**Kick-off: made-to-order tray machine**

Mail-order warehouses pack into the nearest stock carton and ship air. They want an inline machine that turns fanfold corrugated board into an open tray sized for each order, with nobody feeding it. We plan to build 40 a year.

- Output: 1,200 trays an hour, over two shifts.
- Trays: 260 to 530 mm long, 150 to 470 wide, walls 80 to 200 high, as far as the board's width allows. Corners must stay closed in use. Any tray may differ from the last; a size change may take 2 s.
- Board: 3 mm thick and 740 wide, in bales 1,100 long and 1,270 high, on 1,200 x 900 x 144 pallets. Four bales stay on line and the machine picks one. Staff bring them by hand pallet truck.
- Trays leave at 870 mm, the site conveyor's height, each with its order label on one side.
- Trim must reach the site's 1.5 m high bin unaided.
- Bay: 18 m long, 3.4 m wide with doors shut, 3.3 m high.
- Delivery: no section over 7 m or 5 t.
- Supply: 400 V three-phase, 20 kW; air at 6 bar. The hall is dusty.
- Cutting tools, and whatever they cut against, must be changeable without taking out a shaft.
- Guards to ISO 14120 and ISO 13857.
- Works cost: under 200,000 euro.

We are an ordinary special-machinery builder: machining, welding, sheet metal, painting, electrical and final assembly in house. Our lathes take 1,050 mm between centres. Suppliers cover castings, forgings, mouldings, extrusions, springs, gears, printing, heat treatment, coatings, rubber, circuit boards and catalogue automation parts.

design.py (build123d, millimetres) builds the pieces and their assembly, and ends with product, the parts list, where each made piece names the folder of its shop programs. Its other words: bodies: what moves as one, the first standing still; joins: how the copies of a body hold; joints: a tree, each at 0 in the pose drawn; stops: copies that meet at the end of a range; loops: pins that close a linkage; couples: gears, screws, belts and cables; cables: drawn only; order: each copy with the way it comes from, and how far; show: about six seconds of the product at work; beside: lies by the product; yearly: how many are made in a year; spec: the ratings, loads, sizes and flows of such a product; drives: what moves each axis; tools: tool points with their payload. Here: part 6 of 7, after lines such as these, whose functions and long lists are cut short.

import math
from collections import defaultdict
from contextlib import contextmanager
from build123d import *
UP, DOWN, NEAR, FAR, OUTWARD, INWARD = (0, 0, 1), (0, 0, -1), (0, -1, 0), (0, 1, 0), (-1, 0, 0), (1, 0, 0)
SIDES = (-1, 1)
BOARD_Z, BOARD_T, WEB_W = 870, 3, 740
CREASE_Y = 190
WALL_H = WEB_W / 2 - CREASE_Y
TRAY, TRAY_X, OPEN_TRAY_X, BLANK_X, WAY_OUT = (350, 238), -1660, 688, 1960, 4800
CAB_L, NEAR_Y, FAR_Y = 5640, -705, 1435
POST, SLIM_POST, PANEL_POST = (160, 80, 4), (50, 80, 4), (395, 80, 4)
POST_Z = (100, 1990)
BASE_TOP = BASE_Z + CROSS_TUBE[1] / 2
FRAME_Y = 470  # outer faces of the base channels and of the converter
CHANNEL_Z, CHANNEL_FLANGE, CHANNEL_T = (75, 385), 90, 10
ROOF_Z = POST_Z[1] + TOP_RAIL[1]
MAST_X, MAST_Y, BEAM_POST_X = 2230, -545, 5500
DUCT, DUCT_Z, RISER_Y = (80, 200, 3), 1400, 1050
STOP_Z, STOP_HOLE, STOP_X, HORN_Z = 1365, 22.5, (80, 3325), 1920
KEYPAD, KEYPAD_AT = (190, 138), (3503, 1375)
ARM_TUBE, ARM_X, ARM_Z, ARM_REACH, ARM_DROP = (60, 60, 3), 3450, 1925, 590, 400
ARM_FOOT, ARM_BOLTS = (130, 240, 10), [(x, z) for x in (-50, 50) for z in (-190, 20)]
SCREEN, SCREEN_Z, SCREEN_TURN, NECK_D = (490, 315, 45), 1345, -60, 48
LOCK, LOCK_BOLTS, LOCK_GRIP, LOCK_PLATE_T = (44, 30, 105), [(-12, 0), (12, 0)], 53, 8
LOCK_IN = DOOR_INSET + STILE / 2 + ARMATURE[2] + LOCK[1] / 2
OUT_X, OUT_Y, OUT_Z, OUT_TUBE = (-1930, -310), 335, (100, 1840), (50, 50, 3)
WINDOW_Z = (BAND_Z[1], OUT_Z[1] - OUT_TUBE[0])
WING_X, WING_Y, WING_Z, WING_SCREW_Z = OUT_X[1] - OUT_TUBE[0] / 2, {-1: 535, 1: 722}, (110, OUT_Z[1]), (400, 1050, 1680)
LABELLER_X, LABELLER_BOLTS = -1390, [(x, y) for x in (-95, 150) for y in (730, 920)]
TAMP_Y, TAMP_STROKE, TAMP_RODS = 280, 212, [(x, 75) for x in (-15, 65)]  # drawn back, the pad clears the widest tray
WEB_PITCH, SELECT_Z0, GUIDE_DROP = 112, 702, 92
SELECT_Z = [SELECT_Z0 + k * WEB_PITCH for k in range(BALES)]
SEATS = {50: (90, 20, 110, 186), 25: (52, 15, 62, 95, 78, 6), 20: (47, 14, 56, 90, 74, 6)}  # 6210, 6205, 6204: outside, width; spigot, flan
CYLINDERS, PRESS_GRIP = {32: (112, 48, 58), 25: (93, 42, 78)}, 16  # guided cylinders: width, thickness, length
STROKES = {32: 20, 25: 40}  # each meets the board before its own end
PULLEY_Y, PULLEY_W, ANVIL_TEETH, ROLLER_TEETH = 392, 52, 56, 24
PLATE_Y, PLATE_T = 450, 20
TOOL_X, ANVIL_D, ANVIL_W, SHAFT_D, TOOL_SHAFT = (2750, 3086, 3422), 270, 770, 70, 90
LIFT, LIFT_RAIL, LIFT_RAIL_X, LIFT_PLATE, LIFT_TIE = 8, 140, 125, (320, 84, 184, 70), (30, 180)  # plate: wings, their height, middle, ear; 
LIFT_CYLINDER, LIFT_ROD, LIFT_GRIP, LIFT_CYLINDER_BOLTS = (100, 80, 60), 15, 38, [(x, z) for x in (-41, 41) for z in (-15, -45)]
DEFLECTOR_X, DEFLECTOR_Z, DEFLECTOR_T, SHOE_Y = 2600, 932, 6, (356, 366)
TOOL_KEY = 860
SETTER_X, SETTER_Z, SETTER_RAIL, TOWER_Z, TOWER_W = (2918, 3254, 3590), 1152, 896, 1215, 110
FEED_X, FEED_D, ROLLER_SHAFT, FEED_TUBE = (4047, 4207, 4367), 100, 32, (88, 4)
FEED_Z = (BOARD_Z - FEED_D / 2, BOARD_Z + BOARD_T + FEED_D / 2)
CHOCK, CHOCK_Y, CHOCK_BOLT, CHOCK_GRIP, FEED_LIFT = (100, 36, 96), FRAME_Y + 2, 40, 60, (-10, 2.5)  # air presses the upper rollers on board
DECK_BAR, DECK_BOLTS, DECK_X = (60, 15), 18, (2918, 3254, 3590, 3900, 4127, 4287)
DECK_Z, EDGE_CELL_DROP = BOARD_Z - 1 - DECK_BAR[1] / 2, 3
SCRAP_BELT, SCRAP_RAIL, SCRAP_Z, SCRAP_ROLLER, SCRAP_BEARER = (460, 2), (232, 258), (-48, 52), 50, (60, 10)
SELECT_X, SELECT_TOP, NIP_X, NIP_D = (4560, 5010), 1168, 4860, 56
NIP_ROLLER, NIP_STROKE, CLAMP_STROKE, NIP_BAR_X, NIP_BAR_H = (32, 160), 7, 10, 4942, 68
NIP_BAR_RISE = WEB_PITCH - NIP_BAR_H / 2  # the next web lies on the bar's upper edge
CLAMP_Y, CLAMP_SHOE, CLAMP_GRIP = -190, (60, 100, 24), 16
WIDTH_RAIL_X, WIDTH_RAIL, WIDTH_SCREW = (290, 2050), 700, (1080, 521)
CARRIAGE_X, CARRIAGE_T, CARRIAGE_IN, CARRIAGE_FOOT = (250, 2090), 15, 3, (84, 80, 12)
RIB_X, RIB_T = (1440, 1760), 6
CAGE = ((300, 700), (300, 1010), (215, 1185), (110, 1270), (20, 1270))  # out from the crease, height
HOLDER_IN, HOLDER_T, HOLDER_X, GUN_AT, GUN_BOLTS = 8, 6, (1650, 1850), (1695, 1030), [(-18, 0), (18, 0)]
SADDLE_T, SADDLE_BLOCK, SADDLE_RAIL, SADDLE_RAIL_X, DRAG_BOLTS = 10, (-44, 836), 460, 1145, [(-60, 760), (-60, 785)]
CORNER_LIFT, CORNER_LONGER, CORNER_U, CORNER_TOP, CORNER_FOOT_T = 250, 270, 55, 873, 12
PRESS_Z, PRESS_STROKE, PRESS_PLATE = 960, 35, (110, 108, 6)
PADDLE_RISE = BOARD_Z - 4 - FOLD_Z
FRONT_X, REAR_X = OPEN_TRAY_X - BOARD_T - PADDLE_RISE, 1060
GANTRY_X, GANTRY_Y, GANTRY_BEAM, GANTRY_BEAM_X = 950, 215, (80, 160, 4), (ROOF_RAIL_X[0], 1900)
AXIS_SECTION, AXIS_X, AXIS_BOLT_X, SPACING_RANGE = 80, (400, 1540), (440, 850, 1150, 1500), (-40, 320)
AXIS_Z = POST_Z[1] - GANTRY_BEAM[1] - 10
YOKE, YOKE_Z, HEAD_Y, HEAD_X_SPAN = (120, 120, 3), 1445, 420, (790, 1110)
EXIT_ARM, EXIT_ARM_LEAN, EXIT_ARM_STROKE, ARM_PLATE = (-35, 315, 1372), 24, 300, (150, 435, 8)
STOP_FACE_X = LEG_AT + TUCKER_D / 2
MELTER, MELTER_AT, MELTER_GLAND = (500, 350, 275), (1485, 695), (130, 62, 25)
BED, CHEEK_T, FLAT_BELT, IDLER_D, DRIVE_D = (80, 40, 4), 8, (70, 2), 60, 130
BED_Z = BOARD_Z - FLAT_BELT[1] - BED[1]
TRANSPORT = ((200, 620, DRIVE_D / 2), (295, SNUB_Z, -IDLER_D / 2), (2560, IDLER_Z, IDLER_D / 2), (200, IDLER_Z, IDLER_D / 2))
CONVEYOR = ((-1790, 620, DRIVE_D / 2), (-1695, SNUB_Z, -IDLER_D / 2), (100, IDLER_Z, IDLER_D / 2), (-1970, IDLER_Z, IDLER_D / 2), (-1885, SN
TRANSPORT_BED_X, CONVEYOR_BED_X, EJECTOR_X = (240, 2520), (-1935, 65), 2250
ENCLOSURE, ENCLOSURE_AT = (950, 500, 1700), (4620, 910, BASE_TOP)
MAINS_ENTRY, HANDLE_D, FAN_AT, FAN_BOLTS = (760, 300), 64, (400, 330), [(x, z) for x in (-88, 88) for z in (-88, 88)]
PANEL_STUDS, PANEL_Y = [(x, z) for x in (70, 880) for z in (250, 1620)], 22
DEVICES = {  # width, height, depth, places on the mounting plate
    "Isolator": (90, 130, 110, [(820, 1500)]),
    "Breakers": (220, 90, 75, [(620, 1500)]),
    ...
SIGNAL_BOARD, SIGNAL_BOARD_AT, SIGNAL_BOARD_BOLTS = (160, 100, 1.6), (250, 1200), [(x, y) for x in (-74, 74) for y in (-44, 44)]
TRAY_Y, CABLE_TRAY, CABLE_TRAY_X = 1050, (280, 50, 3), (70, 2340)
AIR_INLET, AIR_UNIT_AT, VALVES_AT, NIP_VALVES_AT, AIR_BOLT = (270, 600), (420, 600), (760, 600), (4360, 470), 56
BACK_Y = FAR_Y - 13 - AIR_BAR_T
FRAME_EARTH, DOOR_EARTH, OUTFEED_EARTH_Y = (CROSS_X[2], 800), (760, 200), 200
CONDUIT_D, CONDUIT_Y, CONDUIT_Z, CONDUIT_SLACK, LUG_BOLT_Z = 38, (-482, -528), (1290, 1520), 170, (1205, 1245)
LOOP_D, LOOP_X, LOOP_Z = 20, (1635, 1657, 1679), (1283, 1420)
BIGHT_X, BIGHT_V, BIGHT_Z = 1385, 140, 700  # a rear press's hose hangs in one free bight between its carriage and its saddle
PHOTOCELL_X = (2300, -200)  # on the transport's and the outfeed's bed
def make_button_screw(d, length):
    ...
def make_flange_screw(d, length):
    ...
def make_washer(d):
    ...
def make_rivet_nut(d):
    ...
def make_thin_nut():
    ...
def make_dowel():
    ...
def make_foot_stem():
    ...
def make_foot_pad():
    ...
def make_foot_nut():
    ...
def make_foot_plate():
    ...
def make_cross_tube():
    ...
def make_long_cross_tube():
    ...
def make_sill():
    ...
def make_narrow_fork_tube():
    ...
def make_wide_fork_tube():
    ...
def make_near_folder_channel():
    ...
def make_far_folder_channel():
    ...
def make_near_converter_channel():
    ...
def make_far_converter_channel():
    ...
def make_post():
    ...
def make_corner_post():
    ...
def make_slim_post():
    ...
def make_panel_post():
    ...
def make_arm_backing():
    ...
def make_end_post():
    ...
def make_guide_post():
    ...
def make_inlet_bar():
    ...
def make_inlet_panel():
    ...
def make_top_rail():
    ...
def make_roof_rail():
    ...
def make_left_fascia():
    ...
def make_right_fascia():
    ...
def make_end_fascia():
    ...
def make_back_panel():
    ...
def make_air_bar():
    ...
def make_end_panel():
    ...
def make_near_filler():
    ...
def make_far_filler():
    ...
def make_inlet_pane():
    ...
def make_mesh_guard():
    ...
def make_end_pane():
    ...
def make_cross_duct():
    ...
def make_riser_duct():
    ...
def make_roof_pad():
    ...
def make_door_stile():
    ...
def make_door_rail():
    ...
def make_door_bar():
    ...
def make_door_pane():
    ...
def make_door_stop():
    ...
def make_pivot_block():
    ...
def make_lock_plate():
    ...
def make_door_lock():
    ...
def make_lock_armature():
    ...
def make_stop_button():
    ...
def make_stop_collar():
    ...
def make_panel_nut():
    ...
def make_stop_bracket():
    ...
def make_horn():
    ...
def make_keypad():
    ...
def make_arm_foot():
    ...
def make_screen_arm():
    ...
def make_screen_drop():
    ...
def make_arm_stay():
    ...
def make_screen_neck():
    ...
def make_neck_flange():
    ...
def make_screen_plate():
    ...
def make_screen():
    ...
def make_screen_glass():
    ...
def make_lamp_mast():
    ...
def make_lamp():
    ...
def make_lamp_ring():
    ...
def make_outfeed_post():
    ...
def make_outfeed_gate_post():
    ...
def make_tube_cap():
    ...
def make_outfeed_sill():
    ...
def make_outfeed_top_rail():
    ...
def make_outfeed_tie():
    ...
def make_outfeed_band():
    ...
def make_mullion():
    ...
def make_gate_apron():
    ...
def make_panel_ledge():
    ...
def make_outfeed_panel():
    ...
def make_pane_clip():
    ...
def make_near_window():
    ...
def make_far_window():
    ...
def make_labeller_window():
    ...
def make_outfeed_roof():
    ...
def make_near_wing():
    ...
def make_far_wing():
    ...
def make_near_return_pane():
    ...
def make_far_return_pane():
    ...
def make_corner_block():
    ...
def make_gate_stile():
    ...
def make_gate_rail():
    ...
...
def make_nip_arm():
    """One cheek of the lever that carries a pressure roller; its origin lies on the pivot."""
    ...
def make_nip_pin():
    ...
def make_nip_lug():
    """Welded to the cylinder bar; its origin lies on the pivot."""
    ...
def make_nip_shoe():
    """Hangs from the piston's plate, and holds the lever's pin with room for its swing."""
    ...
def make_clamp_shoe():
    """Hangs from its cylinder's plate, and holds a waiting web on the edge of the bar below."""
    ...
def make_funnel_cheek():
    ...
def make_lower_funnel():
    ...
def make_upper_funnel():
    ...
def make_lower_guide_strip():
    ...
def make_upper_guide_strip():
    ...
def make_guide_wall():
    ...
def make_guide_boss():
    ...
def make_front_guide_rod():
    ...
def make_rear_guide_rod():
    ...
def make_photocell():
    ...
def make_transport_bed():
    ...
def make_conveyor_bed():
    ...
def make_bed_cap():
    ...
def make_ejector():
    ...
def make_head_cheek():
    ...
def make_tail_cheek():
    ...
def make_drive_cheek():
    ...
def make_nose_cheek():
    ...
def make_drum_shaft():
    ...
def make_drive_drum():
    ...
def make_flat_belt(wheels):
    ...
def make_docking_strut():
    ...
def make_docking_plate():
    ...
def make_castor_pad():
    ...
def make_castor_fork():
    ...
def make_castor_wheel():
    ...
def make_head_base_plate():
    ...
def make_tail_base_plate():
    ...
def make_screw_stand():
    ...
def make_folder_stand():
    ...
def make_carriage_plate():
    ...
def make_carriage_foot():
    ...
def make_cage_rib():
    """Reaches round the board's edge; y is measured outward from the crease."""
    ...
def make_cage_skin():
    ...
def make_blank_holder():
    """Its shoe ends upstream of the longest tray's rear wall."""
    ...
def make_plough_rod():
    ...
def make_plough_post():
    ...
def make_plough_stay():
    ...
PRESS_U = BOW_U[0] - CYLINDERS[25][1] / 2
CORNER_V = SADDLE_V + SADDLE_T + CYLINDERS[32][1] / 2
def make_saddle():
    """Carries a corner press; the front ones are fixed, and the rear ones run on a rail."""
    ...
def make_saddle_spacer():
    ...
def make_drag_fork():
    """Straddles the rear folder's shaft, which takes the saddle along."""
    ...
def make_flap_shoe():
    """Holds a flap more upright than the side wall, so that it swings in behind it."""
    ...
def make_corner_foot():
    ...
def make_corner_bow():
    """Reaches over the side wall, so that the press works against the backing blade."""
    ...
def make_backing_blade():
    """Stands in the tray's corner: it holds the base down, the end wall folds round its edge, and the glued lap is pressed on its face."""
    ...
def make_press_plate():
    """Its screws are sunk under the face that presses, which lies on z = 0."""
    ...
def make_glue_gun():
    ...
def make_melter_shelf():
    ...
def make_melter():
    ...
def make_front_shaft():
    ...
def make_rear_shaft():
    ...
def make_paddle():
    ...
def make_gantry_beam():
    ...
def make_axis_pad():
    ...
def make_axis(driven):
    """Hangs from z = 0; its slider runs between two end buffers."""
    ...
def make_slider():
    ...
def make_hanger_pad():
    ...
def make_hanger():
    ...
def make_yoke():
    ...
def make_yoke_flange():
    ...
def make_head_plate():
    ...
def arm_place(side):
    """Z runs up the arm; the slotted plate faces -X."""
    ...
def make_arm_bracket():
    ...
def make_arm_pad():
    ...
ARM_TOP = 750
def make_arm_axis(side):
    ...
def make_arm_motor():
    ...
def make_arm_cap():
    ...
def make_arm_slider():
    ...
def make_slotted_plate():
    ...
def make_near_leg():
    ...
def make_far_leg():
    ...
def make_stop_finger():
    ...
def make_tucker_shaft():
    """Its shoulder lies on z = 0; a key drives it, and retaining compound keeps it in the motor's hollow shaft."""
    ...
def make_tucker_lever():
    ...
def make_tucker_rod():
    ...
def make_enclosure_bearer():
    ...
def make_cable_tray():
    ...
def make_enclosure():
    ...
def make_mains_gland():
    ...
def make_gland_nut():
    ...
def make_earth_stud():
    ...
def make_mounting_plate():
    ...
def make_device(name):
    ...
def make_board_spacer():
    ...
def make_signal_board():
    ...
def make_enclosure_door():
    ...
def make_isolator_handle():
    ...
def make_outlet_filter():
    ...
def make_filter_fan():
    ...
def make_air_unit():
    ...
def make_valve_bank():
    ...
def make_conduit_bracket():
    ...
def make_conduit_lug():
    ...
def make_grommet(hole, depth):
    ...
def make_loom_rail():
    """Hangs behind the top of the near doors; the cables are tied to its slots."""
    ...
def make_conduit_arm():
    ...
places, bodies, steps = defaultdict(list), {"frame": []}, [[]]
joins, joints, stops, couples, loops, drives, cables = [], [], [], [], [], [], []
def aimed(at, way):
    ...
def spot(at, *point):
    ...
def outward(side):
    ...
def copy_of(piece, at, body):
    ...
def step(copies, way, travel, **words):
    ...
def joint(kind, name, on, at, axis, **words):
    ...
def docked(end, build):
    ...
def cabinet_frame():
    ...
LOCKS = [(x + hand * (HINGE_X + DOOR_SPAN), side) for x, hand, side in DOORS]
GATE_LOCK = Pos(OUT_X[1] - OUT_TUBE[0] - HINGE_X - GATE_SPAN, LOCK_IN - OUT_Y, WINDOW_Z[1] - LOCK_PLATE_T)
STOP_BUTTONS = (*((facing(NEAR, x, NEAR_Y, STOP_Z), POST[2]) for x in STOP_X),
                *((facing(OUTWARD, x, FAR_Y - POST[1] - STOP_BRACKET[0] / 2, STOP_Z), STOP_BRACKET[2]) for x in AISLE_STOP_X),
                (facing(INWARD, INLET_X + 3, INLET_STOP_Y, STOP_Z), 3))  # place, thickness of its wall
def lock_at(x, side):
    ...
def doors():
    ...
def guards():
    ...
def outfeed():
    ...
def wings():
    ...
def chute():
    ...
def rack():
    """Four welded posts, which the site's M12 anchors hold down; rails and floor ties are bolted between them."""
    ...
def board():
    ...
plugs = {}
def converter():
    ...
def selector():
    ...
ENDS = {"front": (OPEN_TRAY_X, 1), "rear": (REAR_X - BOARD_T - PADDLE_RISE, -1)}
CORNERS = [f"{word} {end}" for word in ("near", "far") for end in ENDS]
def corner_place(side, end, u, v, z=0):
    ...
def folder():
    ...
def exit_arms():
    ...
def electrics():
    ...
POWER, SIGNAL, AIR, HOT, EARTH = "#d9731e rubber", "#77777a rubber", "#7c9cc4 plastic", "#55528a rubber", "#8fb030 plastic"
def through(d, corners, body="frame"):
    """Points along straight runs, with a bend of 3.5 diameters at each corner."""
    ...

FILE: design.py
def cable(d, finish, *runs):
    """Each run is a list of corners, or a body and its corners; between two runs the cable hangs free."""
    cables.append({"d": d, "finish": finish, "through": [p for run in runs for p in (through(d, run[1], run[0]) if isinstance(run[0], str) else through(d, run))]})


def on_panel(name, k=0, end=-1):
    """The middle of a device's lower or upper face."""
    _, h, _, spots = DEVICES[name]
    return ENCLOSURE_AT[0] + spots[k][0], ENCLOSURE_AT[1] + PANEL_Y + 35, ENCLOSURE_AT[2] + spots[k][1] + end * h / 2


def wiring():
    count = defaultdict(int)

    def tray(source, to_x):
        """From a drive or the terminals along the cable tray."""
        k = count[source]
        count[source] += 1
        if source == "Terminals":
            x, y, z = on_panel(source)
            x, y, low = x - 290 + 14 * k, TRAY_Y - 84 + 7 * (k % 5), BASE_TOP + 10 + 9 * (k // 5)
        else:
            x, _, z = on_panel(source, k // 2)
            y, low = TRAY_Y - 48 + 7.5 * k if source == "Servo drive" else TRAY_Y + 5, BASE_TOP + 12 + 14 * (k % 2)
        return [(x, y, z), (x, y, low), (to_x, y, low)]

    def onward(run, **to):
        """Adds straight moves along x, y or z; a trailing digit only tells two moves along one axis apart."""
        for axis, value in to.items():
            run = run + [tuple(value if axis[0] == name else v for name, v in zip("xyz", run[-1]))]
        return run

    def roof(source, y, x=1960):
        count["roof"] += 1
        return onward(tray(source, MAST_X), z=1880 + 12 * (count["roof"] % 6), x=x, y=y)

    def front(x):
        """Through the cross duct and along the top of the near doors."""
        count["front"] += 1
        return onward(tray("Terminals", MAST_X), z=DUCT_Z - 60 + 9 * count["front"], y=NEAR_Y + 135, x=MAST_X + 90, z2=1905 + 5 * count["front"], x2=x)

    for name in ("cross cut", "slot cut", "anvil", "feed", "slot width screw", "crease width screw", "trim width screw", "transport", "width screw", "front folder"):
        x, y, z = plugs[name]
        cable(12, POWER, onward(tray("Servo drive", x), z=z - 65, y=y, z2=z))
    x, y, z = plugs["length cut"]
    cable(12, POWER, onward(tray("Servo drive", x), z=z - 260), ("tool lift", [(x, y, z - 60), (x, y, z)]))
    x, y, z = plugs["select"]
    cable(12, POWER, onward(tray("Servo drive", 4540), z=z - 65, y=y, x=x, z2=z))
    x, y, z = plugs["outfeed"]
    to_outfeed = lambda source, y, z: onward(tray(source, 100), z=z, y=y)
    cable(10, POWER, onward(to_outfeed("Servo drive", y, 420), x=x, z=z))
    cable(10, POWER, onward(roof("Servo drive", 0), x=AXIS_X[0] - 45, z=AXIS_Z - 2))
    for side in SIDES:
        cable(10, POWER, onward(roof("Servo drive", side * (EXIT_ARM[1] + 83)), x=200, z=1700) + [spot(arm_place(side), 55, side * 83, z) for z in (340, ARM_TOP - 270)])
    x, y, z = plugs["tucker"]
    cable(10, POWER, onward(roof("Servo drive", 440), x=-30, z=1760), ("far arm", [(-30, y, z + 160), (x, y, z + 80), (x, y, z)]))
    x0 = HEAD_X_SPAN[0] - 6
    cable(10, POWER, onward(roof("Servo drive", -345), x=x0 - 70, z=1780) + [(x0 - 70, CONDUIT_Y[0], 1600), (x0 - 70, CONDUIT_Y[0], CONDUIT_Z[1]), (x0, CONDUIT_Y[0], CONDUIT_Z[1])])
    bight = CONDUIT_SLACK + (CONDUIT_Z[1] - CONDUIT_Z[0]) / 2
    for y in CONDUIT_Y:
        cables.append({"d": CONDUIT_D, "finish": "black rubber", "through": [
            ["frame", [x0, y, CONDUIT_Z[1]], INWARD], ["folder spacing", [x0 + bight, y, sum(CONDUIT_Z) / 2], DOWN],
            ["folder spacing", [x0 + CONDUIT_SLACK, y, CONDUIT_Z[0]], OUTWARD], ["folder spacing", [x0, y, CONDUIT_Z[0]], OUTWARD]]})
    x, y, z = plugs["rear folder"]
    cable(10, POWER, ("folder spacing", onward([(x0, CONDUIT_Y[0], CONDUIT_Z[0])], x=x0 - 45, y=8 - HEAD_Y, x2=x0 + 52, z=YOKE_Z + 131,
                                               x3=GANTRY_X - 40, y2=HEAD_Y + PLATE_T + 6, z2=z + 82, x4=x, y3=y, z3=z)))

    melter_x, melter_z = MELTER_AT[0] + MELTER[0] / 2, CHANNEL_Z[1] + 130
    y, z, out = MELTER_GLAND
    cable(10, POWER, onward(tray("Terminals", melter_x + 90), z=CHANNEL_Z[1] + 8 + z, y=MELTER_AT[1] + y, x=melter_x + out))
    for side, body in zip(SIDES, ("folder width", "far folder width")):
        c, gun_y = side * CREASE_Y, side * (CREASE_Y - HOLDER_IN - HOLDER_T - 18)
        cable(28, HOT, onward([(melter_x, MELTER_AT[1] + side * 40, melter_z)], x=1990 + side * 25, z=1930, y=side * 60) + [(1800, side * 60, 1930), (1800, side * 60, 1830)],
              (body, [(1830, gun_y, 1595), (1830, gun_y, 1590)]), (body, [(GUN_AT[0], gun_y, 1330), (GUN_AT[0], gun_y, GUN_AT[1] + 60)]))
        for x in LOOP_X:
            cables.append({"d": LOOP_D, "finish": "black rubber", "through": [
                ["frame", [x, side * 2, LOOP_Z[1]], outward(side)], [body, [x, c + side * 150, sum(LOOP_Z) / 2], DOWN],
                [body, [x, c + side * 80, LOOP_Z[0]], outward(-side)], [body, [x, c + side * 25, LOOP_Z[0]], outward(-side)]]})
        for k, end in enumerate(ENDS):
            word, x, at = "far" if side > 0 else "near", LOOP_X[2] + 22 + 12 * k, lambda *place: spot(corner_place(side, end, *place), 0, 0, 0)
            on, back = f"{word} rear saddle" if k else body, CORNER_V + CYLINDERS[32][1] / 2
            run = onward([(x, c + side * (out + 12), z + 8) for out, z in CAGE[:0:-1]] + [(x, c + side * 312, 735 + 15 * k)], y=c + side * 120, x=RIB_X[0] - 40)
            if k:
                cable(10, AIR, (body, onward(run[:-1], x=RIB_X[0] - 15) + [(BIGHT_X, c + side * BIGHT_V, z) for z in (run[-1][2], BIGHT_Z)]),
                      (on, [at(CORNER_U, BIGHT_V, BIGHT_Z), *(at(CORNER_U, v, BIGHT_Z + 40) for v in (BIGHT_V, back))]))
            else:
                cable(10, AIR, (body, onward(run, z=670, x=at(CORNER_U, 0)[0], y=c + side * (back + 20))[:-1] + [at(CORNER_U - 20, back, 670)]))
            z = CORNER_LIFT + PRESS_Z
            cable(8, AIR, (on, [at(10, back, 800), at(10, back + 30, 830)]), (f"{word} {end} lift", [at(10, 118, z), at(PRESS_U - CYLINDERS[25][1] / 2, 118, z)]))
        cable(5, SIGNAL, (body, onward([(LOOP_X[0], c + side * 25, LOOP_Z[0])], y=gun_y, z=GUN_AT[1], x=GUN_AT[0] + 28)))
    valves = lambda k: (VALVES_AT[0] - 30 + 15 * k, BACK_Y - 35, VALVES_AT[1] - 45)
    cable(14, AIR, onward([valves(0)], z=360, y=RISER_Y + 60, x=MAST_X, z2=LOOP_Z[1] - 10, y2=0, x2=LOOP_X[2] + 10))
    cable(8, AIR, onward([valves(2)], z=345, y=560, x=CARRIAGE_X[1] + 30, z2=780, y2=90, x2=EJECTOR_X, y3=-110, z3=BED_Z + BED[1] / 2 - 14))
    cable(8, AIR, onward([valves(3)], z=460, y=540, x=-100, z2=WING_Z[0] - 35, x2=LABELLER_X - 270, z3=920, y2=580, x3=LABELLER_X - 30))
    x, z = AIR_UNIT_AT
    cable(12, AIR, onward([(AIR_INLET[0], FAR_Y + 10, z)], y=BACK_Y - 50, x=x - 45))
    cable(12, AIR, [(x + 45, BACK_Y - 50, z), (VALVES_AT[0] - 46, BACK_Y - 50, z)])
    nip_x, nip_z, nip_y = *NIP_VALVES_AT, FRAME_Y + PLATE_T + 35
    cable(10, AIR, onward([valves(4)], z=330, y=TRAY_Y + 110, x=nip_x, y2=nip_y, z2=nip_z - 45))
    for (x, z), y in ((AIR_UNIT_AT, BACK_Y - 40), (VALVES_AT, BACK_Y - 40)):
        cable(7, SIGNAL, onward(tray("Terminals", x + 36), z=z + 100, y=y, z2=z + 35 + 10 * (x > AIR_UNIT_AT[0])))
    cable(7, SIGNAL, onward(tray("Terminals", nip_x + 20), z=nip_z, y=nip_y + 35))
    for k, z in enumerate(SELECT_Z):
        for j, dx in enumerate((-26, -14)):
            cable(6, AIR, onward([(nip_x - 35 + 10 * (2 * k + j), nip_y + 10 * j, nip_z + 45)], z=z + NIP_BAR_RISE - 12 + 20 * j, x=NIP_BAR_X + dx, y=CYLINDERS[32][0] / 2))
            cables.append({"d": 6, "finish": AIR, "through": [["frame", [NIP_BAR_X + dx, y, z + NIP_BAR_RISE - 12 + 20 * port], NEAR]
                                                              for y, port in ((-CYLINDERS[32][0] / 2, j), (CLAMP_Y + CYLINDERS[32][0] / 2, 1 - j))]})
        cable(5, SIGNAL, onward(tray("Terminals", 4560), z=z + NIP_BAR_RISE, y=nip_y + 60, x=NIP_BAR_X - 19, y2=180) + [(NIP_BAR_X - 6, 160, z + NIP_BAR_RISE), (NIP_BAR_X - 6, 130, z + NIP_BAR_RISE)])
    tee_x, tee_y, tee_z = 3800, FRAME_Y + 70, 680
    cable(14, AIR, onward([(nip_x - 46, nip_y + 15, nip_z + 20)], x=nip_x - 130, z=580, x2=tee_x, z2=tee_z, y=-tee_y))
    for side in SIDES:
        tee = [(tee_x, side * tee_y, tee_z)]
        cable(10, AIR, onward(tee, z=LIFT_CYLINDER_Z - 30, x=TOOL_X[2] + LIFT_CYLINDER[0] / 2))
        for k, x in enumerate(FEED_X):
            cable(6, AIR, onward(tee, z=1090 + 8 * k, x=x, y=side * (FRAME_Y + 24), z2=FEED_CYLINDER_Z + CYLINDERS[32][2]))
        cable(8, AIR, onward([(tee_x, side * 425, tee_z)], z=610, x=DEFLECTOR_X - 90, z2=DEFLECTOR_CYLINDER_Z + 50, x2=DEFLECTOR_X - CYLINDERS[25][0] / 2))
    y = CHOCK_Y + CHOCK[1] + SEATS[25][1] + 34
    cable(6, SIGNAL, onward(tray("Terminals", FEED_X[0]), z=FEED_Z[1], y=y + 200), ("first upper feed far chock", [(FEED_X[0], y + 40, FEED_Z[1]), (FEED_X[0], y, FEED_Z[1])]))
    cable(5, SIGNAL, onward(tray("Terminals", DECK_X[3] - DECK_BAR[0] / 2 - 6), z=770, y=0, z2=DECK_Z - EDGE_CELL_DROP - 10))
    x, y, z = plugs["scrap conveyor"]
    cable(7, SIGNAL, onward(tray("Terminals", 4500), z=z, y=y + 50, x=x, y2=y))
    x, y, z = plugs["incline conveyor"]
    cable(7, SIGNAL, onward(tray("Terminals", 4515), z=z + 20, y=y + 70, x=4600, z2=95, x2=x - 50, z3=z, x3=x, y2=y))
    cell_y, cell_z = BED[0] / 2 + 6, BED_Z + BED[1] / 2 - 10
    cable(5, SIGNAL, onward(tray("Terminals", CARRIAGE_X[1] + 18), z=792, y=cell_y + 40, x=PHOTOCELL_X[0], y2=cell_y, z2=cell_z))
    cable(5, SIGNAL, onward(to_outfeed("Terminals", cell_y, 400), x=PHOTOCELL_X[1], z=cell_z))
    cable(9, SIGNAL, onward(to_outfeed("Terminals", 520, 440), x=-100, z=WING_Z[0] - 20, x2=LABELLER_X - 250, z2=1000, y=600, x3=LABELLER_X))
    lock_z = POST_Z[1] - LOCK_PLATE_T - LOCK[2] / 2
    for x, side in LOCKS:
        plug_y = spot(lock_at(x, side), 0, LOCK[1] / 2 + 12, 0)[1]
        run = front(x) if side < 0 else onward(roof("Terminals", FAR_Y - 160, MAST_X - 90), x=x)
        cable(5, SIGNAL, run[:-2] + [(p[0], p[1], lock_z) for p in run[-2:]] + [(x, plug_y, lock_z)] if side < 0 else run + [(x, plug_y - 30, lock_z), (x, plug_y, lock_z)])
    gate_z = WINDOW_Z[1] - LOCK_PLATE_T - LOCK[2] / 2
    cable(5, SIGNAL, onward(roof("Terminals", -120), x=150, z=gate_z, x2=GATE_LOCK.position.X, y=LOCK_IN - OUT_Y + LOCK[1] / 2 + 12))
    for x, z, depth in (*((x, STOP_Z, 45) for x in STOP_X), (KEYPAD_AT[0], KEYPAD_AT[1], 25)):
        cable(6, SIGNAL, onward(front(x), z=z, y=NEAR_Y + depth))
    for at, _ in STOP_BUTTONS[len(STOP_X):]:
        (x, y, z), (end, *_) = spot(at, 0, 0, -52 - 25 * (at.position.X > CAB_L - 100)), spot(at, 0, 0, -45)
        cable(5, SIGNAL, onward(roof("Terminals", y - 120, MAST_X - 90), x=x, z=z + 150) + [(x + (x - end) * 0.5, y, z + 30), (end, y, z)])
    cable(5, SIGNAL, onward(front(STOP_X[0] - 10), y=NEAR_Y + 100) + [(STOP_X[0], NEAR_Y + 70, HORN_Z), (STOP_X[0], NEAR_Y + 40, HORN_Z)])
    cable(6, SIGNAL, onward(front(MAST_X + 130), y=MAST_Y + 30, z=ROOF_Z + 40, x=MAST_X + 60) + [(MAST_X + 40, MAST_Y, ROOF_Z + 40), (MAST_X + 12, MAST_Y, ROOF_Z + 40)])
    neck_y = NEAR_Y - ARM_FOOT[2] - ARM_REACH
    cable(7, SIGNAL, front(ARM_X) + [(ARM_X, NEAR_Y + 50, ARM_Z), (ARM_X, neck_y, ARM_Z), (ARM_X, neck_y, SCREEN_Z - 110),
                                      spot(Pos(ARM_X, neck_y, SCREEN_Z) * Rot(Z=SCREEN_TURN), 0, -NECK_D / 2 - 4 + 14, -110)])

    x, y = ENCLOSURE_AT[0] + MAINS_ENTRY[0], ENCLOSURE_AT[1] + MAINS_ENTRY[1]
    isolator = on_panel("Isolator")
    cable(22, "black rubber", [(x, FAR_Y + 10, 12), (x, y, 12), (x, y, isolator[2] - 260), (isolator[0], isolator[1], isolator[2] - 110), isolator])
    drives_in_row = [("Supply module", 0), *(("Servo drive", k) for k in range(len(DEVICES["Servo drive"][3])))]
    mains = [("Isolator", 0), ("Breakers", 0), ("Line filter", 0), ("Contactor", 0), ("Contactor", 1)]
    links = [(6.5, 3, *pair) for pair in zip(mains, mains[1:])] + [(6.5, 2, *pair) for pair in zip(drives_in_row, drives_in_row[1:])]
    for d, cores, (a, i), (b, j) in (*links, (8, 1, ("Breakers", 0), ("Power supply", 0)), (6, 1, ("Motion controller", 0), ("Safety controller", 0)), (6, 1, ("Safety controller", 0), ("Network switch", 0))):
        (x, y, z), end = on_panel(a, i, 1), on_panel(b, j, 1)
        for core in range(cores):
            cable(d, SIGNAL, onward([(x - 8, y + 9 * core - 9 * (cores > 1), z)], z=max(z, end[2]) + 4 * d + 14 * (d == 8), x=end[0] + 8, z2=end[2]))
    rail_x, rail_y, rail_z = on_panel("Terminals", 0, 1)
    for k, (d, name, level, down) in enumerate(((12, "Breakers", 1395, 915), (6, "Motion controller", 1100, 900), (6, "Safety controller", 1085, 890), (6, "Network switch", 1055, 880), (10, "Power supply", 1390, 55))):
        x, _, z = on_panel(name)
        low, to_x = rail_z + 110 - 15 * k, rail_x + (260 - 25 * k if down > ENCLOSURE[0] / 2 else -280)
        cable(d, SIGNAL, onward([(x - 15, rail_y + 16, z)], z=ENCLOSURE_AT[2] + level, x=ENCLOSURE_AT[0] + down, z2=low, x2=to_x, z3=rail_z))
    cable(7, EARTH, onward(tray("Terminals", FRAME_EARTH[0]), z=BASE_TOP + 75, y=FRAME_EARTH[1], z2=BASE_TOP + 20))
    cable(7, EARTH, onward(to_outfeed("Terminals", OUTFEED_EARTH_Y, 380), x=OUT_X[1] - OUT_TUBE[0] / 2, z=OUT_Z[0] + OUT_TUBE[1] + 20))
    x, y, z = on_panel("Terminals")
    cable(7, EARTH, onward([(ENCLOSURE_AT[0] + DOOR_EARTH[0] - 60, y, z)], z=z - 300, y=y + 380, z2=ENCLOSURE_AT[2] + DOOR_EARTH[1], x=ENCLOSURE_AT[0] + DOOR_EARTH[0], y2=ENCLOSURE_AT[1] + ENCLOSURE[1] - 20))
    pcb_x, pcb_z = ENCLOSURE_AT[0] + SIGNAL_BOARD_AT[0], ENCLOSURE_AT[2] + SIGNAL_BOARD_AT[1]
    for d, start, level, end in ((18, on_panel("Contactor", 1), 1330, (on_panel("Supply module")[0] + 28, *on_panel("Supply module", 0, 1)[1:])),
                                 (6, on_panel("Safety controller", 0, 1), 1370, on_panel("Contactor")), (6, on_panel("Power supply"), 1360, on_panel("Motion controller", 0, 1)),
                                 (6, on_panel("Network switch"), 1070, on_panel("Servo drive", 0, 1))):
        cable(d, SIGNAL, onward([start], z=ENCLOSURE_AT[2] + level, x=end[0], z2=end[2]))
    x, y, z = on_panel("Power supply")
    cable(5, SIGNAL, onward([(x + 20, y, z)], z=pcb_z + 30, x=pcb_x + 62, y=y - 20))
    x, y, z = on_panel("Terminals", 0, 1)
    cable(6, SIGNAL, onward([(pcb_x - 55, y - 12, pcb_z - 38)], y=y + 15, x=pcb_x - 85, z=z + 30, x2=pcb_x - 55, z2=z))
    cable(5, SIGNAL, onward([(x - 80, y, z)], z=z + 50, y=ENCLOSURE_AT[1] + ENCLOSURE[1] - 35, z2=ENCLOSURE_AT[2] + FAN_AT[1] + 100))


# The board on its way

def trays():
    middle = BLANK_X + TRAY[0] / 2 + WALL_H
    walls = {"Tray": (),
             "Open tray": (("front wall", "End wall", Pos(OPEN_TRAY_X, 0, BOARD_Z) * Rot(Z=180), FAR), ("rear wall", "End wall", Pos(OPEN_TRAY_X + TRAY[0], 0, BOARD_Z), NEAR)),
             "Blank": (("near wall", "Side wall", Pos(middle, -CREASE_Y, BOARD_Z) * Rot(Z=180), OUTWARD), ("far wall", "Side wall", Pos(middle, CREASE_Y, BOARD_Z), INWARD))}
    ways_in = {"Blank": [[0, 0, 1], [-108, 0, 0], [0, 0, 410], [1000, 0, 0], [0, 0, 1500]], "Open tray": [[0, 0, 1], [-3400, 0, 0]], "Tray": [[0, 0, 2], [-1400, 0, 0]]}
    clear = {"near arm": EXIT_ARM_STROKE, "far arm": EXIT_ARM_STROKE}
    gate_open = {copy: [EXIT_ARM_STROKE * v for v in aimed(arm_place(1), UP)] for body in (*clear, "tucker") for copy in bodies[body]}
    for piece, x, ahead in (("Blank", BLANK_X, ["open tray", "tray"]), ("Open tray", OPEN_TRAY_X, ["tray"]), ("Tray", TRAY_X, [])):
        body, raised = piece.lower(), {name: 90 for name, *_ in walls[piece]}
        parts = [copy_of(piece, Pos(x, 0, BOARD_Z), body), *(copy_of(wall, at, name) for name, wall, at, _ in walls[piece])]
        step(parts, UP, 0, path=ways_in[piece], **({"aside": gate_open} if piece == "Open tray" else {}))
        joint("slide", body, "frame", (x, 0, BOARD_Z), OUTWARD, range=[0, WAY_OUT], loose=True, **({"after": raised | clear | dict.fromkeys(ahead, WAY_OUT)} if ahead else {}))
        for name, _, at, axis in walls[piece]:
            joint("hinge", name, body, spot(at, 0, 0, BOARD_T), axis, range=[0, 90], holds_by="load")


def turns(travel, d):
    return round(travel * 360 / math.pi / d)


def running(travel):
    """All rollers and belts after so much board."""
    return {"scrap conveyor": turns(travel / 4, SCRAP_ROLLER), "incline conveyor": turns(travel / 4, SCRAP_ROLLER),
            "feed": turns(travel, FEED_D), "select": turns(travel, NIP_D), "transport": turns(travel, DRIVE_D), "outfeed": turns(travel, DRIVE_D),
            **{name: turns(travel, ANVIL_D) for name in ("anvil", "cross cut", "slot cut", "length cut")}}


REAR_SHIFT = OPEN_TRAY_X + TRAY[0] + BOARD_T + PADDLE_RISE - REAR_X
WIDTHS = ("slot width", "crease width", "folder width")
FOLDERS, END_WALLS, SIDE_WALLS = ("front folder", "rear folder"), ("front wall", "rear wall"), ("near wall", "far wall")
LIFTS, PRESSES = ([f"{corner} {word}" for corner in CORNERS] for word in ("lift", "press"))
DEFLECTORS, ARMS = (("near " + word, "far " + word) for word in ("deflector", "arm"))
every = dict.fromkeys
SHOW = [
    {"move": {"tool lift": LIFT, "tamp": TAMP_Y - CREASE_Y - BOARD_T, "nip 4": -NIP_STROKE, "clamp 4": CLAMP_STROKE, "nip 1": NIP_STROKE, "clamp 1": -CLAMP_STROKE}, "seconds": 0.3},
    {"move": {**every(WIDTHS, 70), "trim width": 20, "folder spacing": 260, "tamp": 0}, "seconds": 0.6},
    {"move": {**every(WIDTHS, 0), "trim width": 0, "folder spacing": REAR_SHIFT, "nip 4": 0, "clamp 4": 0, "nip 1": 0, "clamp 1": 0}, "seconds": 0.6},
    {"move": {"tool lift": 0}, "seconds": 0.15},
    {"move": {**running(110), **every(LIFTS, CORNER_LIFT), "blank": 110, "tray": 55}, "seconds": 0.5},
    {"move": {**every(FOLDERS, 45), **every(END_WALLS, 42), **every(SIDE_WALLS, 45)}, "seconds": 0.3},
    {"move": {**every(FOLDERS, 89), **every(END_WALLS, 90), **every(SIDE_WALLS, 90)}, "seconds": 0.3},
    {"move": every(PRESSES, PRESS_STROKE), "seconds": 0.3},
    {"move": every(PRESSES, 0), "seconds": 0.3},
    {"move": {**every(LIFTS, 0), **every(FOLDERS, 0)}, "seconds": 0.5},
    {"move": {**running(770), "blank": 770, "open tray": OPEN_TRAY_X - BOARD_T - STOP_FACE_X, "tray": 300}, "seconds": 1.0},
    {"move": {**every(ARMS, EXIT_ARM_STROKE), **every(DEFLECTORS, STROKES[25]), "tucker": 80}, "seconds": 0.5},
    {"move": {**running(1270), **every(DEFLECTORS, 0), "blank": 1270, "open tray": 1300, "tray": 480}, "seconds": 0.9},
]


def copies(piece, part):
    return [at * part for at in places[piece]]


def assemble():
    cabinet_frame()
    selector()
    converter()
    folder()
    exit_arms()
    electrics()
    guards()
    docked(-1, outfeed)
    wings()
    doors()
    docked(1, chute)
    rack()
    board()
    wiring()


if __name__ == "__main__":
    assemble()
    assembly = Compound(children=[
        *copies("Washer M6", make_washer(6)),  # Washer M6
        *copies("Washer M8", make_washer(8)),  # Washer M8
        *copies("Rivet nut M5", make_rivet_nut(5)),  # Rivet nut M5
        *copies("Rivet nut M6", make_rivet_nut(6)),  # Rivet nut M6
        *copies("Rivet nut M8", make_rivet_nut(8)),  # Rivet nut M8
        *copies("Thin nut M10", make_thin_nut()),  # Thin nut M10
        *copies("Dowel 8x30", make_dowel()),  # Dowel 8x30
        *copies("Foot stem", make_foot_stem()),  # Foot stem
        *copies("Foot pad", make_foot_pad()),  # Foot pad
        *copies("Foot nut", make_foot_nut()),  # Foot nut
        *copies("Foot plate", make_foot_plate()),  # Foot plate
        *copies("Cross tube", make_cross_tube()),  # Cross tube
        *copies("Long cross tube", make_long_cross_tube()),  # Long cross tube
        *copies("Sill", make_sill()),  # Sill
        *copies("Narrow fork tube", make_narrow_fork_tube()),  # Narrow fork tube
        *copies("Wide fork tube", make_wide_fork_tube()),  # Wide fork tube
        *copies("Near folder channel", make_near_folder_channel()),  # Near folder channel
        *copies("Far folder channel", make_far_folder_channel()),  # Far folder channel
        *copies("Near converter channel", make_near_converter_channel()),  # Near converter channel
        *copies("Far converter channel", make_far_converter_channel()),  # Far converter channel
        *copies("Post", make_post()),  # Post
        *copies("Corner post", make_corner_post()),  # Corner post
        *copies("Slim post", make_slim_post()),  # Slim post
        *copies("Panel post", make_panel_post()),  # Panel post
        *copies("Arm backing", make_arm_backing()),  # Arm backing
        *copies("End post", make_end_post()),  # End post
        *copies("Guide post", make_guide_post()),  # Guide post
        *copies("Inlet bar", make_inlet_bar()),  # Inlet bar
        *copies("Inlet panel", make_inlet_panel()),  # Inlet panel
        *copies("Top rail", make_top_rail()),  # Top rail
        *copies("Roof rail", make_roof_rail()),  # Roof rail
        *copies("Left fascia", make_left_fascia()),  # Left fascia
        *copies("Right fascia", make_right_fascia()),  # Right fascia
        *copies("End fascia", make_end_fascia()),  # End fascia
        *copies("Back panel", make_back_panel()),  # Back panel
        *copies("Air bar", make_air_bar()),  # Air bar
        *copies("End panel", make_end_panel()),  # End panel
        *copies("Near filler", make_near_filler()),  # Near filler
        *copies("Far filler", make_far_filler()),  # Far filler
        *copies("Inlet pane", make_inlet_pane()),  # Inlet pane
        *copies("Mesh guard", make_mesh_guard()),  # Mesh guard
        *copies("End pane", make_end_pane()),  # End pane
        *copies("Cross duct", make_cross_duct()),  # Cross duct
        *copies("Riser duct", make_riser_duct()),  # Riser duct
        *copies("Roof pad", make_roof_pad()),  # Roof pad
        *copies("Door stile", make_door_stile()),  # Door stile
        *copies("Door rail", make_door_rail()),  # Door rail
        *copies("Door bar", make_door_bar()),  # Door bar
        *copies("Door pane", make_door_pane()),  # Door pane
        *copies("Door stop", make_door_stop()),  # Door stop
        *copies("Pivot block", make_pivot_block()),  # Pivot block
        *copies("Lock plate", make_lock_plate()),  # Lock plate
        *copies("Door lock", make_door_lock()),  # Door lock
        *copies("Lock armature", make_lock_armature()),  # Lock armature
        *copies("Stop button", make_stop_button()),  # Stop button
        *copies("Stop collar", make_stop_collar()),  # Stop collar
        *copies("Panel nut", make_panel_nut()),  # Panel nut
        *copies("Stop bracket", make_stop_bracket()),  # Stop bracket

        *copies("Horn", make_horn()),  # Horn
        *copies("Keypad", make_keypad()),  # Keypad
        *copies("Arm foot", make_arm_foot()),  # Arm foot
        *copies("Screen arm", make_screen_arm()),  # Screen arm
        *copies("Screen drop", make_screen_drop()),  # Screen drop
        *copies("Arm stay", make_arm_stay()),  # Arm stay
        *copies("Screen neck", make_screen_neck()),  # Screen neck
        *copies("Neck flange", make_neck_flange()),  # Neck flange
        *copies("Screen plate", make_screen_plate()),  # Screen plate
        *copies("Screen", make_screen()),  # Screen
        *copies("Screen glass", make_screen_glass()),  # Screen glass
        *copies("Lamp mast", make_lamp_mast()),  # Lamp mast
        *copies("Green lamp", make_lamp()),  # Green lamp
        *copies("Blue lamp", make_lamp()),  # Blue lamp
        *copies("Amber lamp", make_lamp()),  # Amber lamp
        *copies("Red lamp", make_lamp()),  # Red lamp
        *copies("Lamp ring", make_lamp_ring()),  # Lamp ring
        *copies("Outfeed post", make_outfeed_post()),  # Outfeed post
        *copies("Outfeed gate post", make_outfeed_gate_post()),  # Outfeed gate post
        *copies("Tube cap", make_tube_cap()),  # Tube cap
        *copies("Outfeed sill", make_outfeed_sill()),  # Outfeed sill
        *copies("Outfeed top rail", make_outfeed_top_rail()),  # Outfeed top rail
        *copies("Outfeed tie", make_outfeed_tie()),  # Outfeed tie
        *copies("Outfeed band", make_outfeed_band()),  # Outfeed band
        *copies("Mullion", make_mullion()),  # Mullion
        *copies("Gate apron", make_gate_apron()),  # Gate apron
        *copies("Side guide", make_side_guide()),  # Side guide
        *copies("Side guide bracket", make_side_guide_bracket()),  # Side guide bracket
        *copies("Corner gusset", make_corner_gusset()),  # Corner gusset
        *copies("Band plate", make_band_plate()),  # Band plate
        *copies("Panel ledge", make_panel_ledge()),  # Panel ledge
        *copies("Outfeed panel", make_outfeed_panel()),  # Outfeed panel
        *copies("Pane clip", make_pane_clip()),  # Pane clip
        *copies("Near window", make_near_window()),  # Near window
        *copies("Far window", make_far_window()),  # Far window
        *copies("Labeller window", make_labeller_window()),  # Labeller window
        *copies("Outfeed roof", make_outfeed_roof()),  # Outfeed roof
        *copies("Near wing", make_near_wing()),  # Near wing
        *copies("Far wing", make_far_wing()),  # Far wing
        *copies("Near return pane", make_near_return_pane()),  # Near return pane
        *copies("Far return pane", make_far_return_pane()),  # Far return pane
        *copies("Corner block", make_corner_block()),  # Corner block
        *copies("Gate stile", make_gate_stile()),  # Gate stile
        *copies("Gate rail", make_gate_rail()),  # Gate rail
        *copies("Gate pane", make_gate_pane()),  # Gate pane
        *copies("Bearer", make_bearer()),  # Bearer
        *copies("Outfeed deck", make_outfeed_deck()),  # Outfeed deck
        *copies("Labeller shelf", make_labeller_shelf()),  # Labeller shelf
        *copies("Labeller", make_labeller()),  # Labeller
        *copies("Tamp pad", make_tamp_pad()),  # Tamp pad
        *copies("Label reel", make_label_reel()),  # Label reel
        *copies("Liner reel", make_liner_reel()),  # Liner reel
        *copies("Chute side", make_chute_side()),  # Chute side
        *copies("Chute rail", make_chute_rail()),  # Chute rail
        *copies("Chute tie", make_chute_tie()),  # Chute tie
        *copies("Lower chute deck", make_lower_chute_deck()),  # Lower chute deck
        *copies("Upper chute deck", make_upper_chute_deck()),  # Upper chute deck
        *copies("Chute front", make_chute_front()),  # Chute front
        *copies("Chute back", make_chute_back()),  # Chute back
        *copies("Rack plate", make_rack_plate()),  # Rack plate
        *copies("First column", make_first_column()),  # First column
        *copies("Second column", make_second_column()),  # Second column
        *copies("Third column", make_third_column()),  # Third column
        *copies("Fourth column", make_fourth_column()),  # Fourth column
        *copies("Column cap", make_column_cap()),  # Column cap
        *copies("Base box", make_base_box()),  # Base box
        *copies("Base box lid", make_base_box_lid()),  # Base box lid
        *copies("Lower crank", make_lower_crank()),  # Lower crank
        *copies("Middle crank", make_middle_crank()),  # Middle crank
        *copies("Upper crank", make_upper_crank()),  # Upper crank
        *copies("Floor tie", make_floor_tie()),  # Floor tie
        *copies("Rail flange", make_rail_flange()),  # Rail flange
        *copies("Drop flange", make_drop_flange()),  # Drop flange
        *copies("Head upright", make_head_upright()),  # Head upright
        *copies("Head bar", make_head_bar()),  # Head bar
        *copies("Level bar", make_level_bar()),  # Level bar
        *copies("Second level rail", make_second_level_rail()),  # Second level rail
        *copies("Third level rail", make_third_level_rail()),  # Third level rail
        *copies("Long rack rail", make_long_rack_rail()),  # Long rack rail
        *copies("Second hanger", make_second_hanger()),  # Second hanger
        *copies("Third hanger", make_third_hanger()),  # Third hanger
        *copies("Fourth hanger", make_fourth_hanger()),  # Fourth hanger
        *copies("Overhead beam", make_overhead_beam()),  # Overhead beam
        *copies("Beam post", make_beam_post()),  # Beam post
        *copies("Beam post foot", make_beam_post_foot()),  # Beam post foot
        *copies("Pallet", make_pallet()),  # Pallet
        *copies("First bale", make_first_bale()),  # First bale
        *copies("Second bale", make_second_bale()),  # Second bale
        *copies("Third bale", make_third_bale()),  # Third bale
        *copies("Fourth bale", make_fourth_bale()),  # Fourth bale
        *copies("Tray", make_tray()),  # Tray
        *copies("Open tray", make_open_tray()),  # Open tray
        *copies("End wall", make_end_wall()),  # End wall
        *copies("Blank", make_blank()),  # Blank
        *copies("Side wall", make_side_wall()),  # Side wall
        *copies("Knife housing", make_knife_housing()),  # Knife housing
        *copies("Feed housing", make_feed_housing()),  # Feed housing
        *copies("Small housing", make_small_housing()),  # Small housing
        *copies("Outer ring 6210", make_ring(50, True, 8)),  # Outer ring 6210
        *copies("Inner ring 6210", make_ring(50, False, 8)),  # Inner ring 6210
        *copies("Outer ring 6205", make_ring(25, True)),  # Outer ring 6205
        *copies("Inner ring 6205", make_ring(25, False)),  # Inner ring 6205
        *copies("Outer ring 6204", make_ring(20, True)),  # Outer ring 6204
        *copies("Inner ring 6204", make_ring(20, False)),  # Inner ring 6204
        *copies("Tool motor", make_motor("Tool")),  # Tool motor
        *copies("Feed motor", make_motor("Feed")),  # Feed motor
        *copies("Belt motor", make_motor("Belt")),  # Belt motor
        *copies("Fold motor", make_motor("Fold")),  # Fold motor
        *copies("Setter motor", make_motor("Setter")),  # Setter motor
        *copies("Tool output", make_output(35)),  # Tool output
        *copies("Feed output", make_output(25)),  # Feed output
        *copies("Belt output", make_output(20)),  # Belt output
        *copies("Fold output", make_output(20)),  # Fold output
        *copies("Setter output", make_output(20)),  # Setter output
        *copies("Anvil pulley", make_pulley(ANVIL_TEETH, SHAFT_D)),  # Anvil pulley
        *copies("Roller pulley", make_pulley(ROLLER_TEETH, ROLLER_SHAFT)),  # Roller pulley
        *copies("Anvil belt", make_toothed_belt("Anvil belt", ANVIL_TEETH, TOOL_X[1] - TOOL_X[0])),  # Anvil belt
        *copies("Feed belt", make_toothed_belt("Feed belt", ROLLER_TEETH, FEED_X[1] - FEED_X[0])),  # Feed belt
        *copies("Select belt", make_toothed_belt("Select belt", ROLLER_TEETH, WEB_PITCH)),  # Select belt
        *copies("Tensioner hub", make_tensioner_hub()),  # Tensioner hub
        *copies("Tensioner roller", make_tensioner_roller()),  # Tensioner roller
        *copies("Setter rail", make_rail(20, SETTER_RAIL)),  # Setter rail
        *copies("Lift rail", make_rail(20, LIFT_RAIL)),  # Lift rail
        *copies("Saddle rail", make_rail(20, SADDLE_RAIL)),  # Saddle rail
        *copies("Width rail", make_rail(25, WIDTH_RAIL)),  # Width rail
        *copies("Setter block", make_guide_block(20)),  # Setter block
        *copies("Width block", make_guide_block(25)),  # Width block
        *copies("Setter screw", make_ball_screw()),  # Setter screw
        *copies("Setter nut", make_ball_nut()),  # Setter nut
        *copies("Nip cylinder", make_cylinder(32)),  # Nip cylinder
        *copies("Press cylinder", make_cylinder(25)),  # Press cylinder
        *copies("Nip piston", make_piston(32)),  # Nip piston
        *copies("Press piston", make_piston(25)),  # Press piston
        *copies("Lift cylinder", make_lift_cylinder()),  # Lift cylinder
        *copies("Lift piston", make_lift_piston()),  # Lift piston
        *copies("Corner cylinder", make_cylinder(32, CORNER_LONGER, CORNER_LIFT)),  # Corner cylinder
        *copies("Corner piston", make_piston(32, CORNER_LONGER, CORNER_LIFT)),  # Corner piston
        *copies("Idler axle", make_axle(BED[0])),  # Idler axle
        *copies("Pressure axle", make_axle(NIP_ROLLER[1])),  # Pressure axle
        *copies("Idler shell", make_shell(IDLER_D, BED[0])),  # Idler shell
        *copies("Pressure shell", make_shell(*NIP_ROLLER)),  # Pressure shell
        *copies("Lower plate", make_lower_plate()),  # Lower plate
        *copies("Near upper plate", make_near_upper_plate()),  # Near upper plate
        *copies("Far upper plate", make_far_upper_plate()),  # Far upper plate
        *copies("Deck bar", make_deck_bar()),  # Deck bar
        *copies("Tool shaft", make_tool_shaft()),  # Tool shaft
        *copies("Length shaft", make_length_shaft()),  # Length shaft
        *copies("Drive stub", make_drive_stub()),  # Drive stub
        *copies("Lift plate", make_lift_plate()),  # Lift plate
        *copies("Lift tie", make_lift_tie()),  # Lift tie
        *copies("Anvil shaft", make_anvil_shaft()),  # Anvil shaft
        *copies("Anvil tube", make_anvil_tube()),  # Anvil tube
        *copies("Anvil disc", make_anvil_disc()),  # Anvil disc
        *copies("Anvil cover", make_anvil_cover()),  # Anvil cover
        *copies("Feed cover", make_cover(FEED_D, FEED_TUBE[0])),  # Feed cover
        *copies("Select cover", make_cover(NIP_D, ROLLER_SHAFT)),  # Select cover
        *copies("Tool drum", make_tool_drum()),  # Tool drum
        *copies("Cross knife", make_cross_knife()),  # Cross knife
        *copies("Crease rule", make_crease_rule()),  # Crease rule
        *copies("Drum collar", make_drum_collar()),  # Drum collar
        *copies("Sliding hub", make_sliding_hub()),  # Sliding hub
        *copies("Tool carrier", make_tool_carrier()),  # Tool carrier
        *copies("Crease wheel", make_crease_wheel()),  # Crease wheel
        *copies("Trim knife", make_trim_knife()),  # Trim knife
        *copies("Buffer", make_buffer()),  # Buffer
        *copies("Setter beam", make_setter_beam()),  # Setter beam
        *copies("Nut block", make_nut_block()),  # Nut block
        *copies("Tool fork", make_tool_fork()),  # Tool fork
        *copies("Cam follower", make_cam_follower()),  # Cam follower
        *copies("Deflector arm", make_deflector_arm()),  # Deflector arm
        *copies("Deflector shoe", make_deflector_shoe()),  # Deflector shoe
        *copies("Upper feed shaft", make_upper_feed_shaft()),  # Upper feed shaft
        *copies("Feed chock", make_feed_chock()),  # Feed chock
        *copies("Lower feed shaft", make_lower_feed_shaft()),  # Lower feed shaft
        *copies("Driven feed shaft", make_driven_feed_shaft()),  # Driven feed shaft
        *copies("Feed tube", make_feed_tube()),  # Feed tube
        *copies("Feed disc", make_feed_disc()),  # Feed disc
        *copies("Length encoder", make_length_encoder()),  # Length encoder
        *copies("Encoder magnet", make_encoder_magnet()),  # Encoder magnet
        *copies("Hood", make_hood()),  # Hood
        *copies("Hood cheek", make_hood_cheek()),  # Hood cheek
        *copies("Trim tray", make_trim_tray()),  # Trim tray
        *copies("Trim baffle", make_trim_baffle()),  # Trim baffle
        *copies("Scrap bearer", make_scrap_bearer()),  # Scrap bearer
        *copies("Chute bearer", make_chute_bearer()),  # Chute bearer
        *copies("Scrap frame", make_scrap_frame("Scrap")),  # Scrap frame
        *copies("Scrap roller", make_scrap_roller()),  # Scrap roller
        *copies("Scrap belt", make_scrap_belt("Scrap")),  # Scrap belt
        *copies("Incline frame", make_scrap_frame("Incline")),  # Incline frame
        *copies("Incline belt", make_scrap_belt("Incline")),  # Incline belt
        *copies("Stand foot", make_stand_foot()),  # Stand foot
        *copies("Select plate", make_select_plate()),  # Select plate
        *copies("Select shaft", make_select_shaft()),  # Select shaft
        *copies("Driven select shaft", make_driven_select_shaft()),  # Driven select shaft
        *copies("Cylinder bar", make_cylinder_bar()),  # Cylinder bar
        *copies("Nip arm", make_nip_arm()),  # Nip arm
        *copies("Nip pin", make_nip_pin()),  # Nip pin
        *copies("Nip lug", make_nip_lug()),  # Nip lug
        *copies("Nip shoe", make_nip_shoe()),  # Nip shoe
        *copies("Clamp shoe", make_clamp_shoe()),  # Clamp shoe
        *copies("Lower funnel", make_lower_funnel()),  # Lower funnel
        *copies("Upper funnel", make_upper_funnel()),  # Upper funnel
        *copies("Funnel cheek", make_funnel_cheek()),  # Funnel cheek
        *copies("Lower guide strip", make_lower_guide_strip()),  # Lower guide strip
        *copies("Upper guide strip", make_upper_guide_strip()),  # Upper guide strip
        *copies("Guide wall", make_guide_wall()),  # Guide wall
        *copies("Guide boss", make_guide_boss()),  # Guide boss
        *copies("Front guide rod", make_front_guide_rod()),  # Front guide rod
        *copies("Rear guide rod", make_rear_guide_rod()),  # Rear guide rod
        *copies("Photocell", make_photocell()),  # Photocell
        *copies("Transport bed", make_transport_bed()),  # Transport bed
        *copies("Conveyor bed", make_conveyor_bed()),  # Conveyor bed
        *copies("Bed cap", make_bed_cap()),  # Bed cap
        *copies("Ejector", make_ejector()),  # Ejector
        *copies("Head cheek", make_head_cheek()),  # Head cheek
        *copies("Tail cheek", make_tail_cheek()),  # Tail cheek
        *copies("Drive cheek", make_drive_cheek()),  # Drive cheek
        *copies("Nose cheek", make_nose_cheek()),  # Nose cheek
        *copies("Drum shaft", make_drum_shaft()),  # Drum shaft
        *copies("Drive drum", make_drive_drum()),  # Drive drum
        *copies("Transport belt", make_flat_belt(TRANSPORT)),  # Transport belt
        *copies("Conveyor belt", make_flat_belt(CONVEYOR)),  # Conveyor belt
        *copies("Docking strut", make_docking_strut()),  # Docking strut
        *copies("Docking plate", make_docking_plate()),  # Docking plate
        *copies("Castor pad", make_castor_pad()),  # Castor pad
        *copies("Castor fork", make_castor_fork()),  # Castor fork
        *copies("Castor wheel", make_castor_wheel()),  # Castor wheel
        *copies("Head base plate", make_head_base_plate()),  # Head base plate
        *copies("Tail base plate", make_tail_base_plate()),  # Tail base plate
        *copies("Screw stand", make_screw_stand()),  # Screw stand
        *copies("Folder stand", make_folder_stand()),  # Folder stand
        *copies("Carriage plate", make_carriage_plate()),  # Carriage plate
        *copies("Carriage foot", make_carriage_foot()),  # Carriage foot
        *copies("Cage rib", make_cage_rib()),  # Cage rib
        *copies("Cage skin", make_cage_skin()),  # Cage skin
        *copies("Blank holder", make_blank_holder()),  # Blank holder
        *copies("Plough rod", make_plough_rod()),  # Plough rod
        *copies("Plough post", make_plough_post()),  # Plough post
        *copies("Plough stay", make_plough_stay()),  # Plough stay
        *copies("Saddle", make_saddle()),  # Saddle
        *copies("Saddle spacer", make_saddle_spacer()),  # Saddle spacer
        *copies("Drag fork", make_drag_fork()),  # Drag fork
        *copies("Flap shoe", make_flap_shoe()),  # Flap shoe
        *copies("Corner foot", make_corner_foot()),  # Corner foot
        *copies("Corner bow", make_corner_bow()),  # Corner bow
        *copies("Backing blade", make_backing_blade()),  # Backing blade
        *copies("Press plate", make_press_plate()),  # Press plate
        *copies("Glue gun", make_glue_gun()),  # Glue gun
        *copies("Melter shelf", make_melter_shelf()),  # Melter shelf
        *copies("Melter", make_melter()),  # Melter
        *copies("Front shaft", make_front_shaft()),  # Front shaft
        *copies("Rear shaft", make_rear_shaft()),  # Rear shaft
        *copies("Paddle", make_paddle()),  # Paddle
        *copies("Gantry beam", make_gantry_beam()),  # Gantry beam
        *copies("Axis pad", make_axis_pad()),  # Axis pad
        *copies("Belt axis", make_axis(True)),  # Belt axis
        *copies("Guide axis", make_axis(False)),  # Guide axis
        *copies("Axis slider", make_slider()),  # Axis slider
        *copies("Hanger pad", make_hanger_pad()),  # Hanger pad
        *copies("Hanger", make_hanger()),  # Hanger
        *copies("Yoke", make_yoke()),  # Yoke
        *copies("Yoke flange", make_yoke_flange()),  # Yoke flange
        *copies("Head plate", make_head_plate()),  # Head plate
        *copies("Arm bracket", make_arm_bracket()),  # Arm bracket
        *copies("Arm pad", make_arm_pad()),  # Arm pad
        *copies("Near arm axis", make_arm_axis(-1)),  # Near arm axis
        *copies("Far arm axis", make_arm_axis(1)),  # Far arm axis
        *copies("Arm motor", make_arm_motor()),  # Arm motor
        *copies("Arm cap", make_arm_cap()),  # Arm cap
        *copies("Arm slider", make_arm_slider()),  # Arm slider
        *copies("Slotted plate", make_slotted_plate()),  # Slotted plate
        *copies("Near leg", make_near_leg()),  # Near leg
        *copies("Far leg", make_far_leg()),  # Far leg
        *copies("Stop finger", make_stop_finger()),  # Stop finger
        *copies("Tucker shaft", make_tucker_shaft()),  # Tucker shaft
        *copies("Tucker lever", make_tucker_lever()),  # Tucker lever
        *copies("Tucker rod", make_tucker_rod()),  # Tucker rod
        *copies("Enclosure bearer", make_enclosure_bearer()),  # Enclosure bearer
        *copies("Cable tray", make_cable_tray()),  # Cable tray
        *copies("Enclosure", make_enclosure()),  # Enclosure
        *copies("Mains gland", make_mains_gland()),  # Mains gland
        *copies("Gland nut", make_gland_nut()),  # Gland nut
        *copies("Earth stud", make_earth_stud()),  # Earth stud
        *copies("Mounting plate", make_mounting_plate()),  # Mounting plate
        *copies("Isolator", make_device("Isolator")),  # Isolator
        *copies("Isolator handle", make_isolator_handle()),  # Isolator handle
        *copies("Breakers", make_device("Breakers")),  # Breakers
        *copies("Line filter", make_device("Line filter")),  # Line filter
        *copies("Contactor", make_device("Contactor")),  # Contactor
        *copies("Power supply", make_device("Power supply")),  # Power supply
        *copies("Motion controller", make_device("Motion controller")),  # Motion controller
        *copies("Safety controller", make_device("Safety controller")),  # Safety controller
        *copies("Network switch", make_device("Network switch")),  # Network switch
        *copies("Supply module", make_device("Supply module")),  # Supply module
        *copies("Servo drive", make_device("Servo drive")),  # Servo drive
        *copies("Terminals", make_device("Terminals")),  # Terminals
        *copies("Board spacer", make_board_spacer()),  # Board spacer
        *copies("Signal board", make_signal_board()),  # Signal board
        *copies("Enclosure door", make_enclosure_door()),  # Enclosure door
        *copies("Filter fan", make_filter_fan()),  # Filter fan
        *copies("Outlet filter", make_outlet_filter()),  # Outlet filter
        *copies("Air unit", make_air_unit()),  # Air unit
        *copies("Valve bank", make_valve_bank()),  # Valve bank
        *copies("Conduit bracket", make_conduit_bracket()),  # Conduit bracket
        *copies("Conduit lug", make_conduit_lug()),  # Conduit lug
        *copies("Post grommet", make_grommet(STOP_HOLE, PANEL_POST[2] + 2 * ARM_FOOT[2])),  # Post grommet
        *copies("Neck grommet", make_grommet(NECK_D - 6, 12)),  # Neck grommet
        *copies("Loom rail", make_loom_rail()),  # Loom rail
        *copies("Conduit arm", make_conduit_arm()),  # Conduit arm
        *copies("Button screw M5x10", make_button_screw(5, 10)),  # Button screw M5x10
        *copies("Button screw M5x60", make_button_screw(5, 60)),  # Button screw M5x60
        *copies("Button screw M6x10", make_button_screw(6, 10)),  # Button screw M6x10
        *copies("Button screw M6x12", make_button_screw(6, 12)),  # Button screw M6x12
        *copies("Button screw M6x16", make_button_screw(6, 16)),  # Button screw M6x16
        *copies("Button screw M6x25", make_button_screw(6, 25)),  # Button screw M6x25
        *copies("Button screw M6x30", make_button_screw(6, 30)),  # Button screw M6x30
        *copies("Button screw M6x60", make_button_screw(6, 60)),  # Button screw M6x60
        *copies("Button screw M8x60", make_button_screw(8, 60)),  # Button screw M8x60
        *copies("Flange screw M5x16", make_flange_screw(5, 16)),  # Flange screw M5x16
        *copies("Flange screw M10x35", make_flange_screw(10, 35)),  # Flange screw M10x35
        *copies("Flange screw M10x50", make_flange_screw(10, 50)),  # Flange screw M10x50
        *copies("Key 10x8x45", make_key(32, 45)),  # Key 10x8x45
        *copies("Key 20x12x45", make_key(70, 45)),  # Key 20x12x45
        *copies("Key 25x14x860", make_key(TOOL_SHAFT, TOOL_KEY)),  # Key 25x14x860
        *copies("Key 6x6x25", make_key(20, 25)),  # Key 6x6x25
        *copies("Key 8x7x125", make_key(25, 125)),  # Key 8x7x125
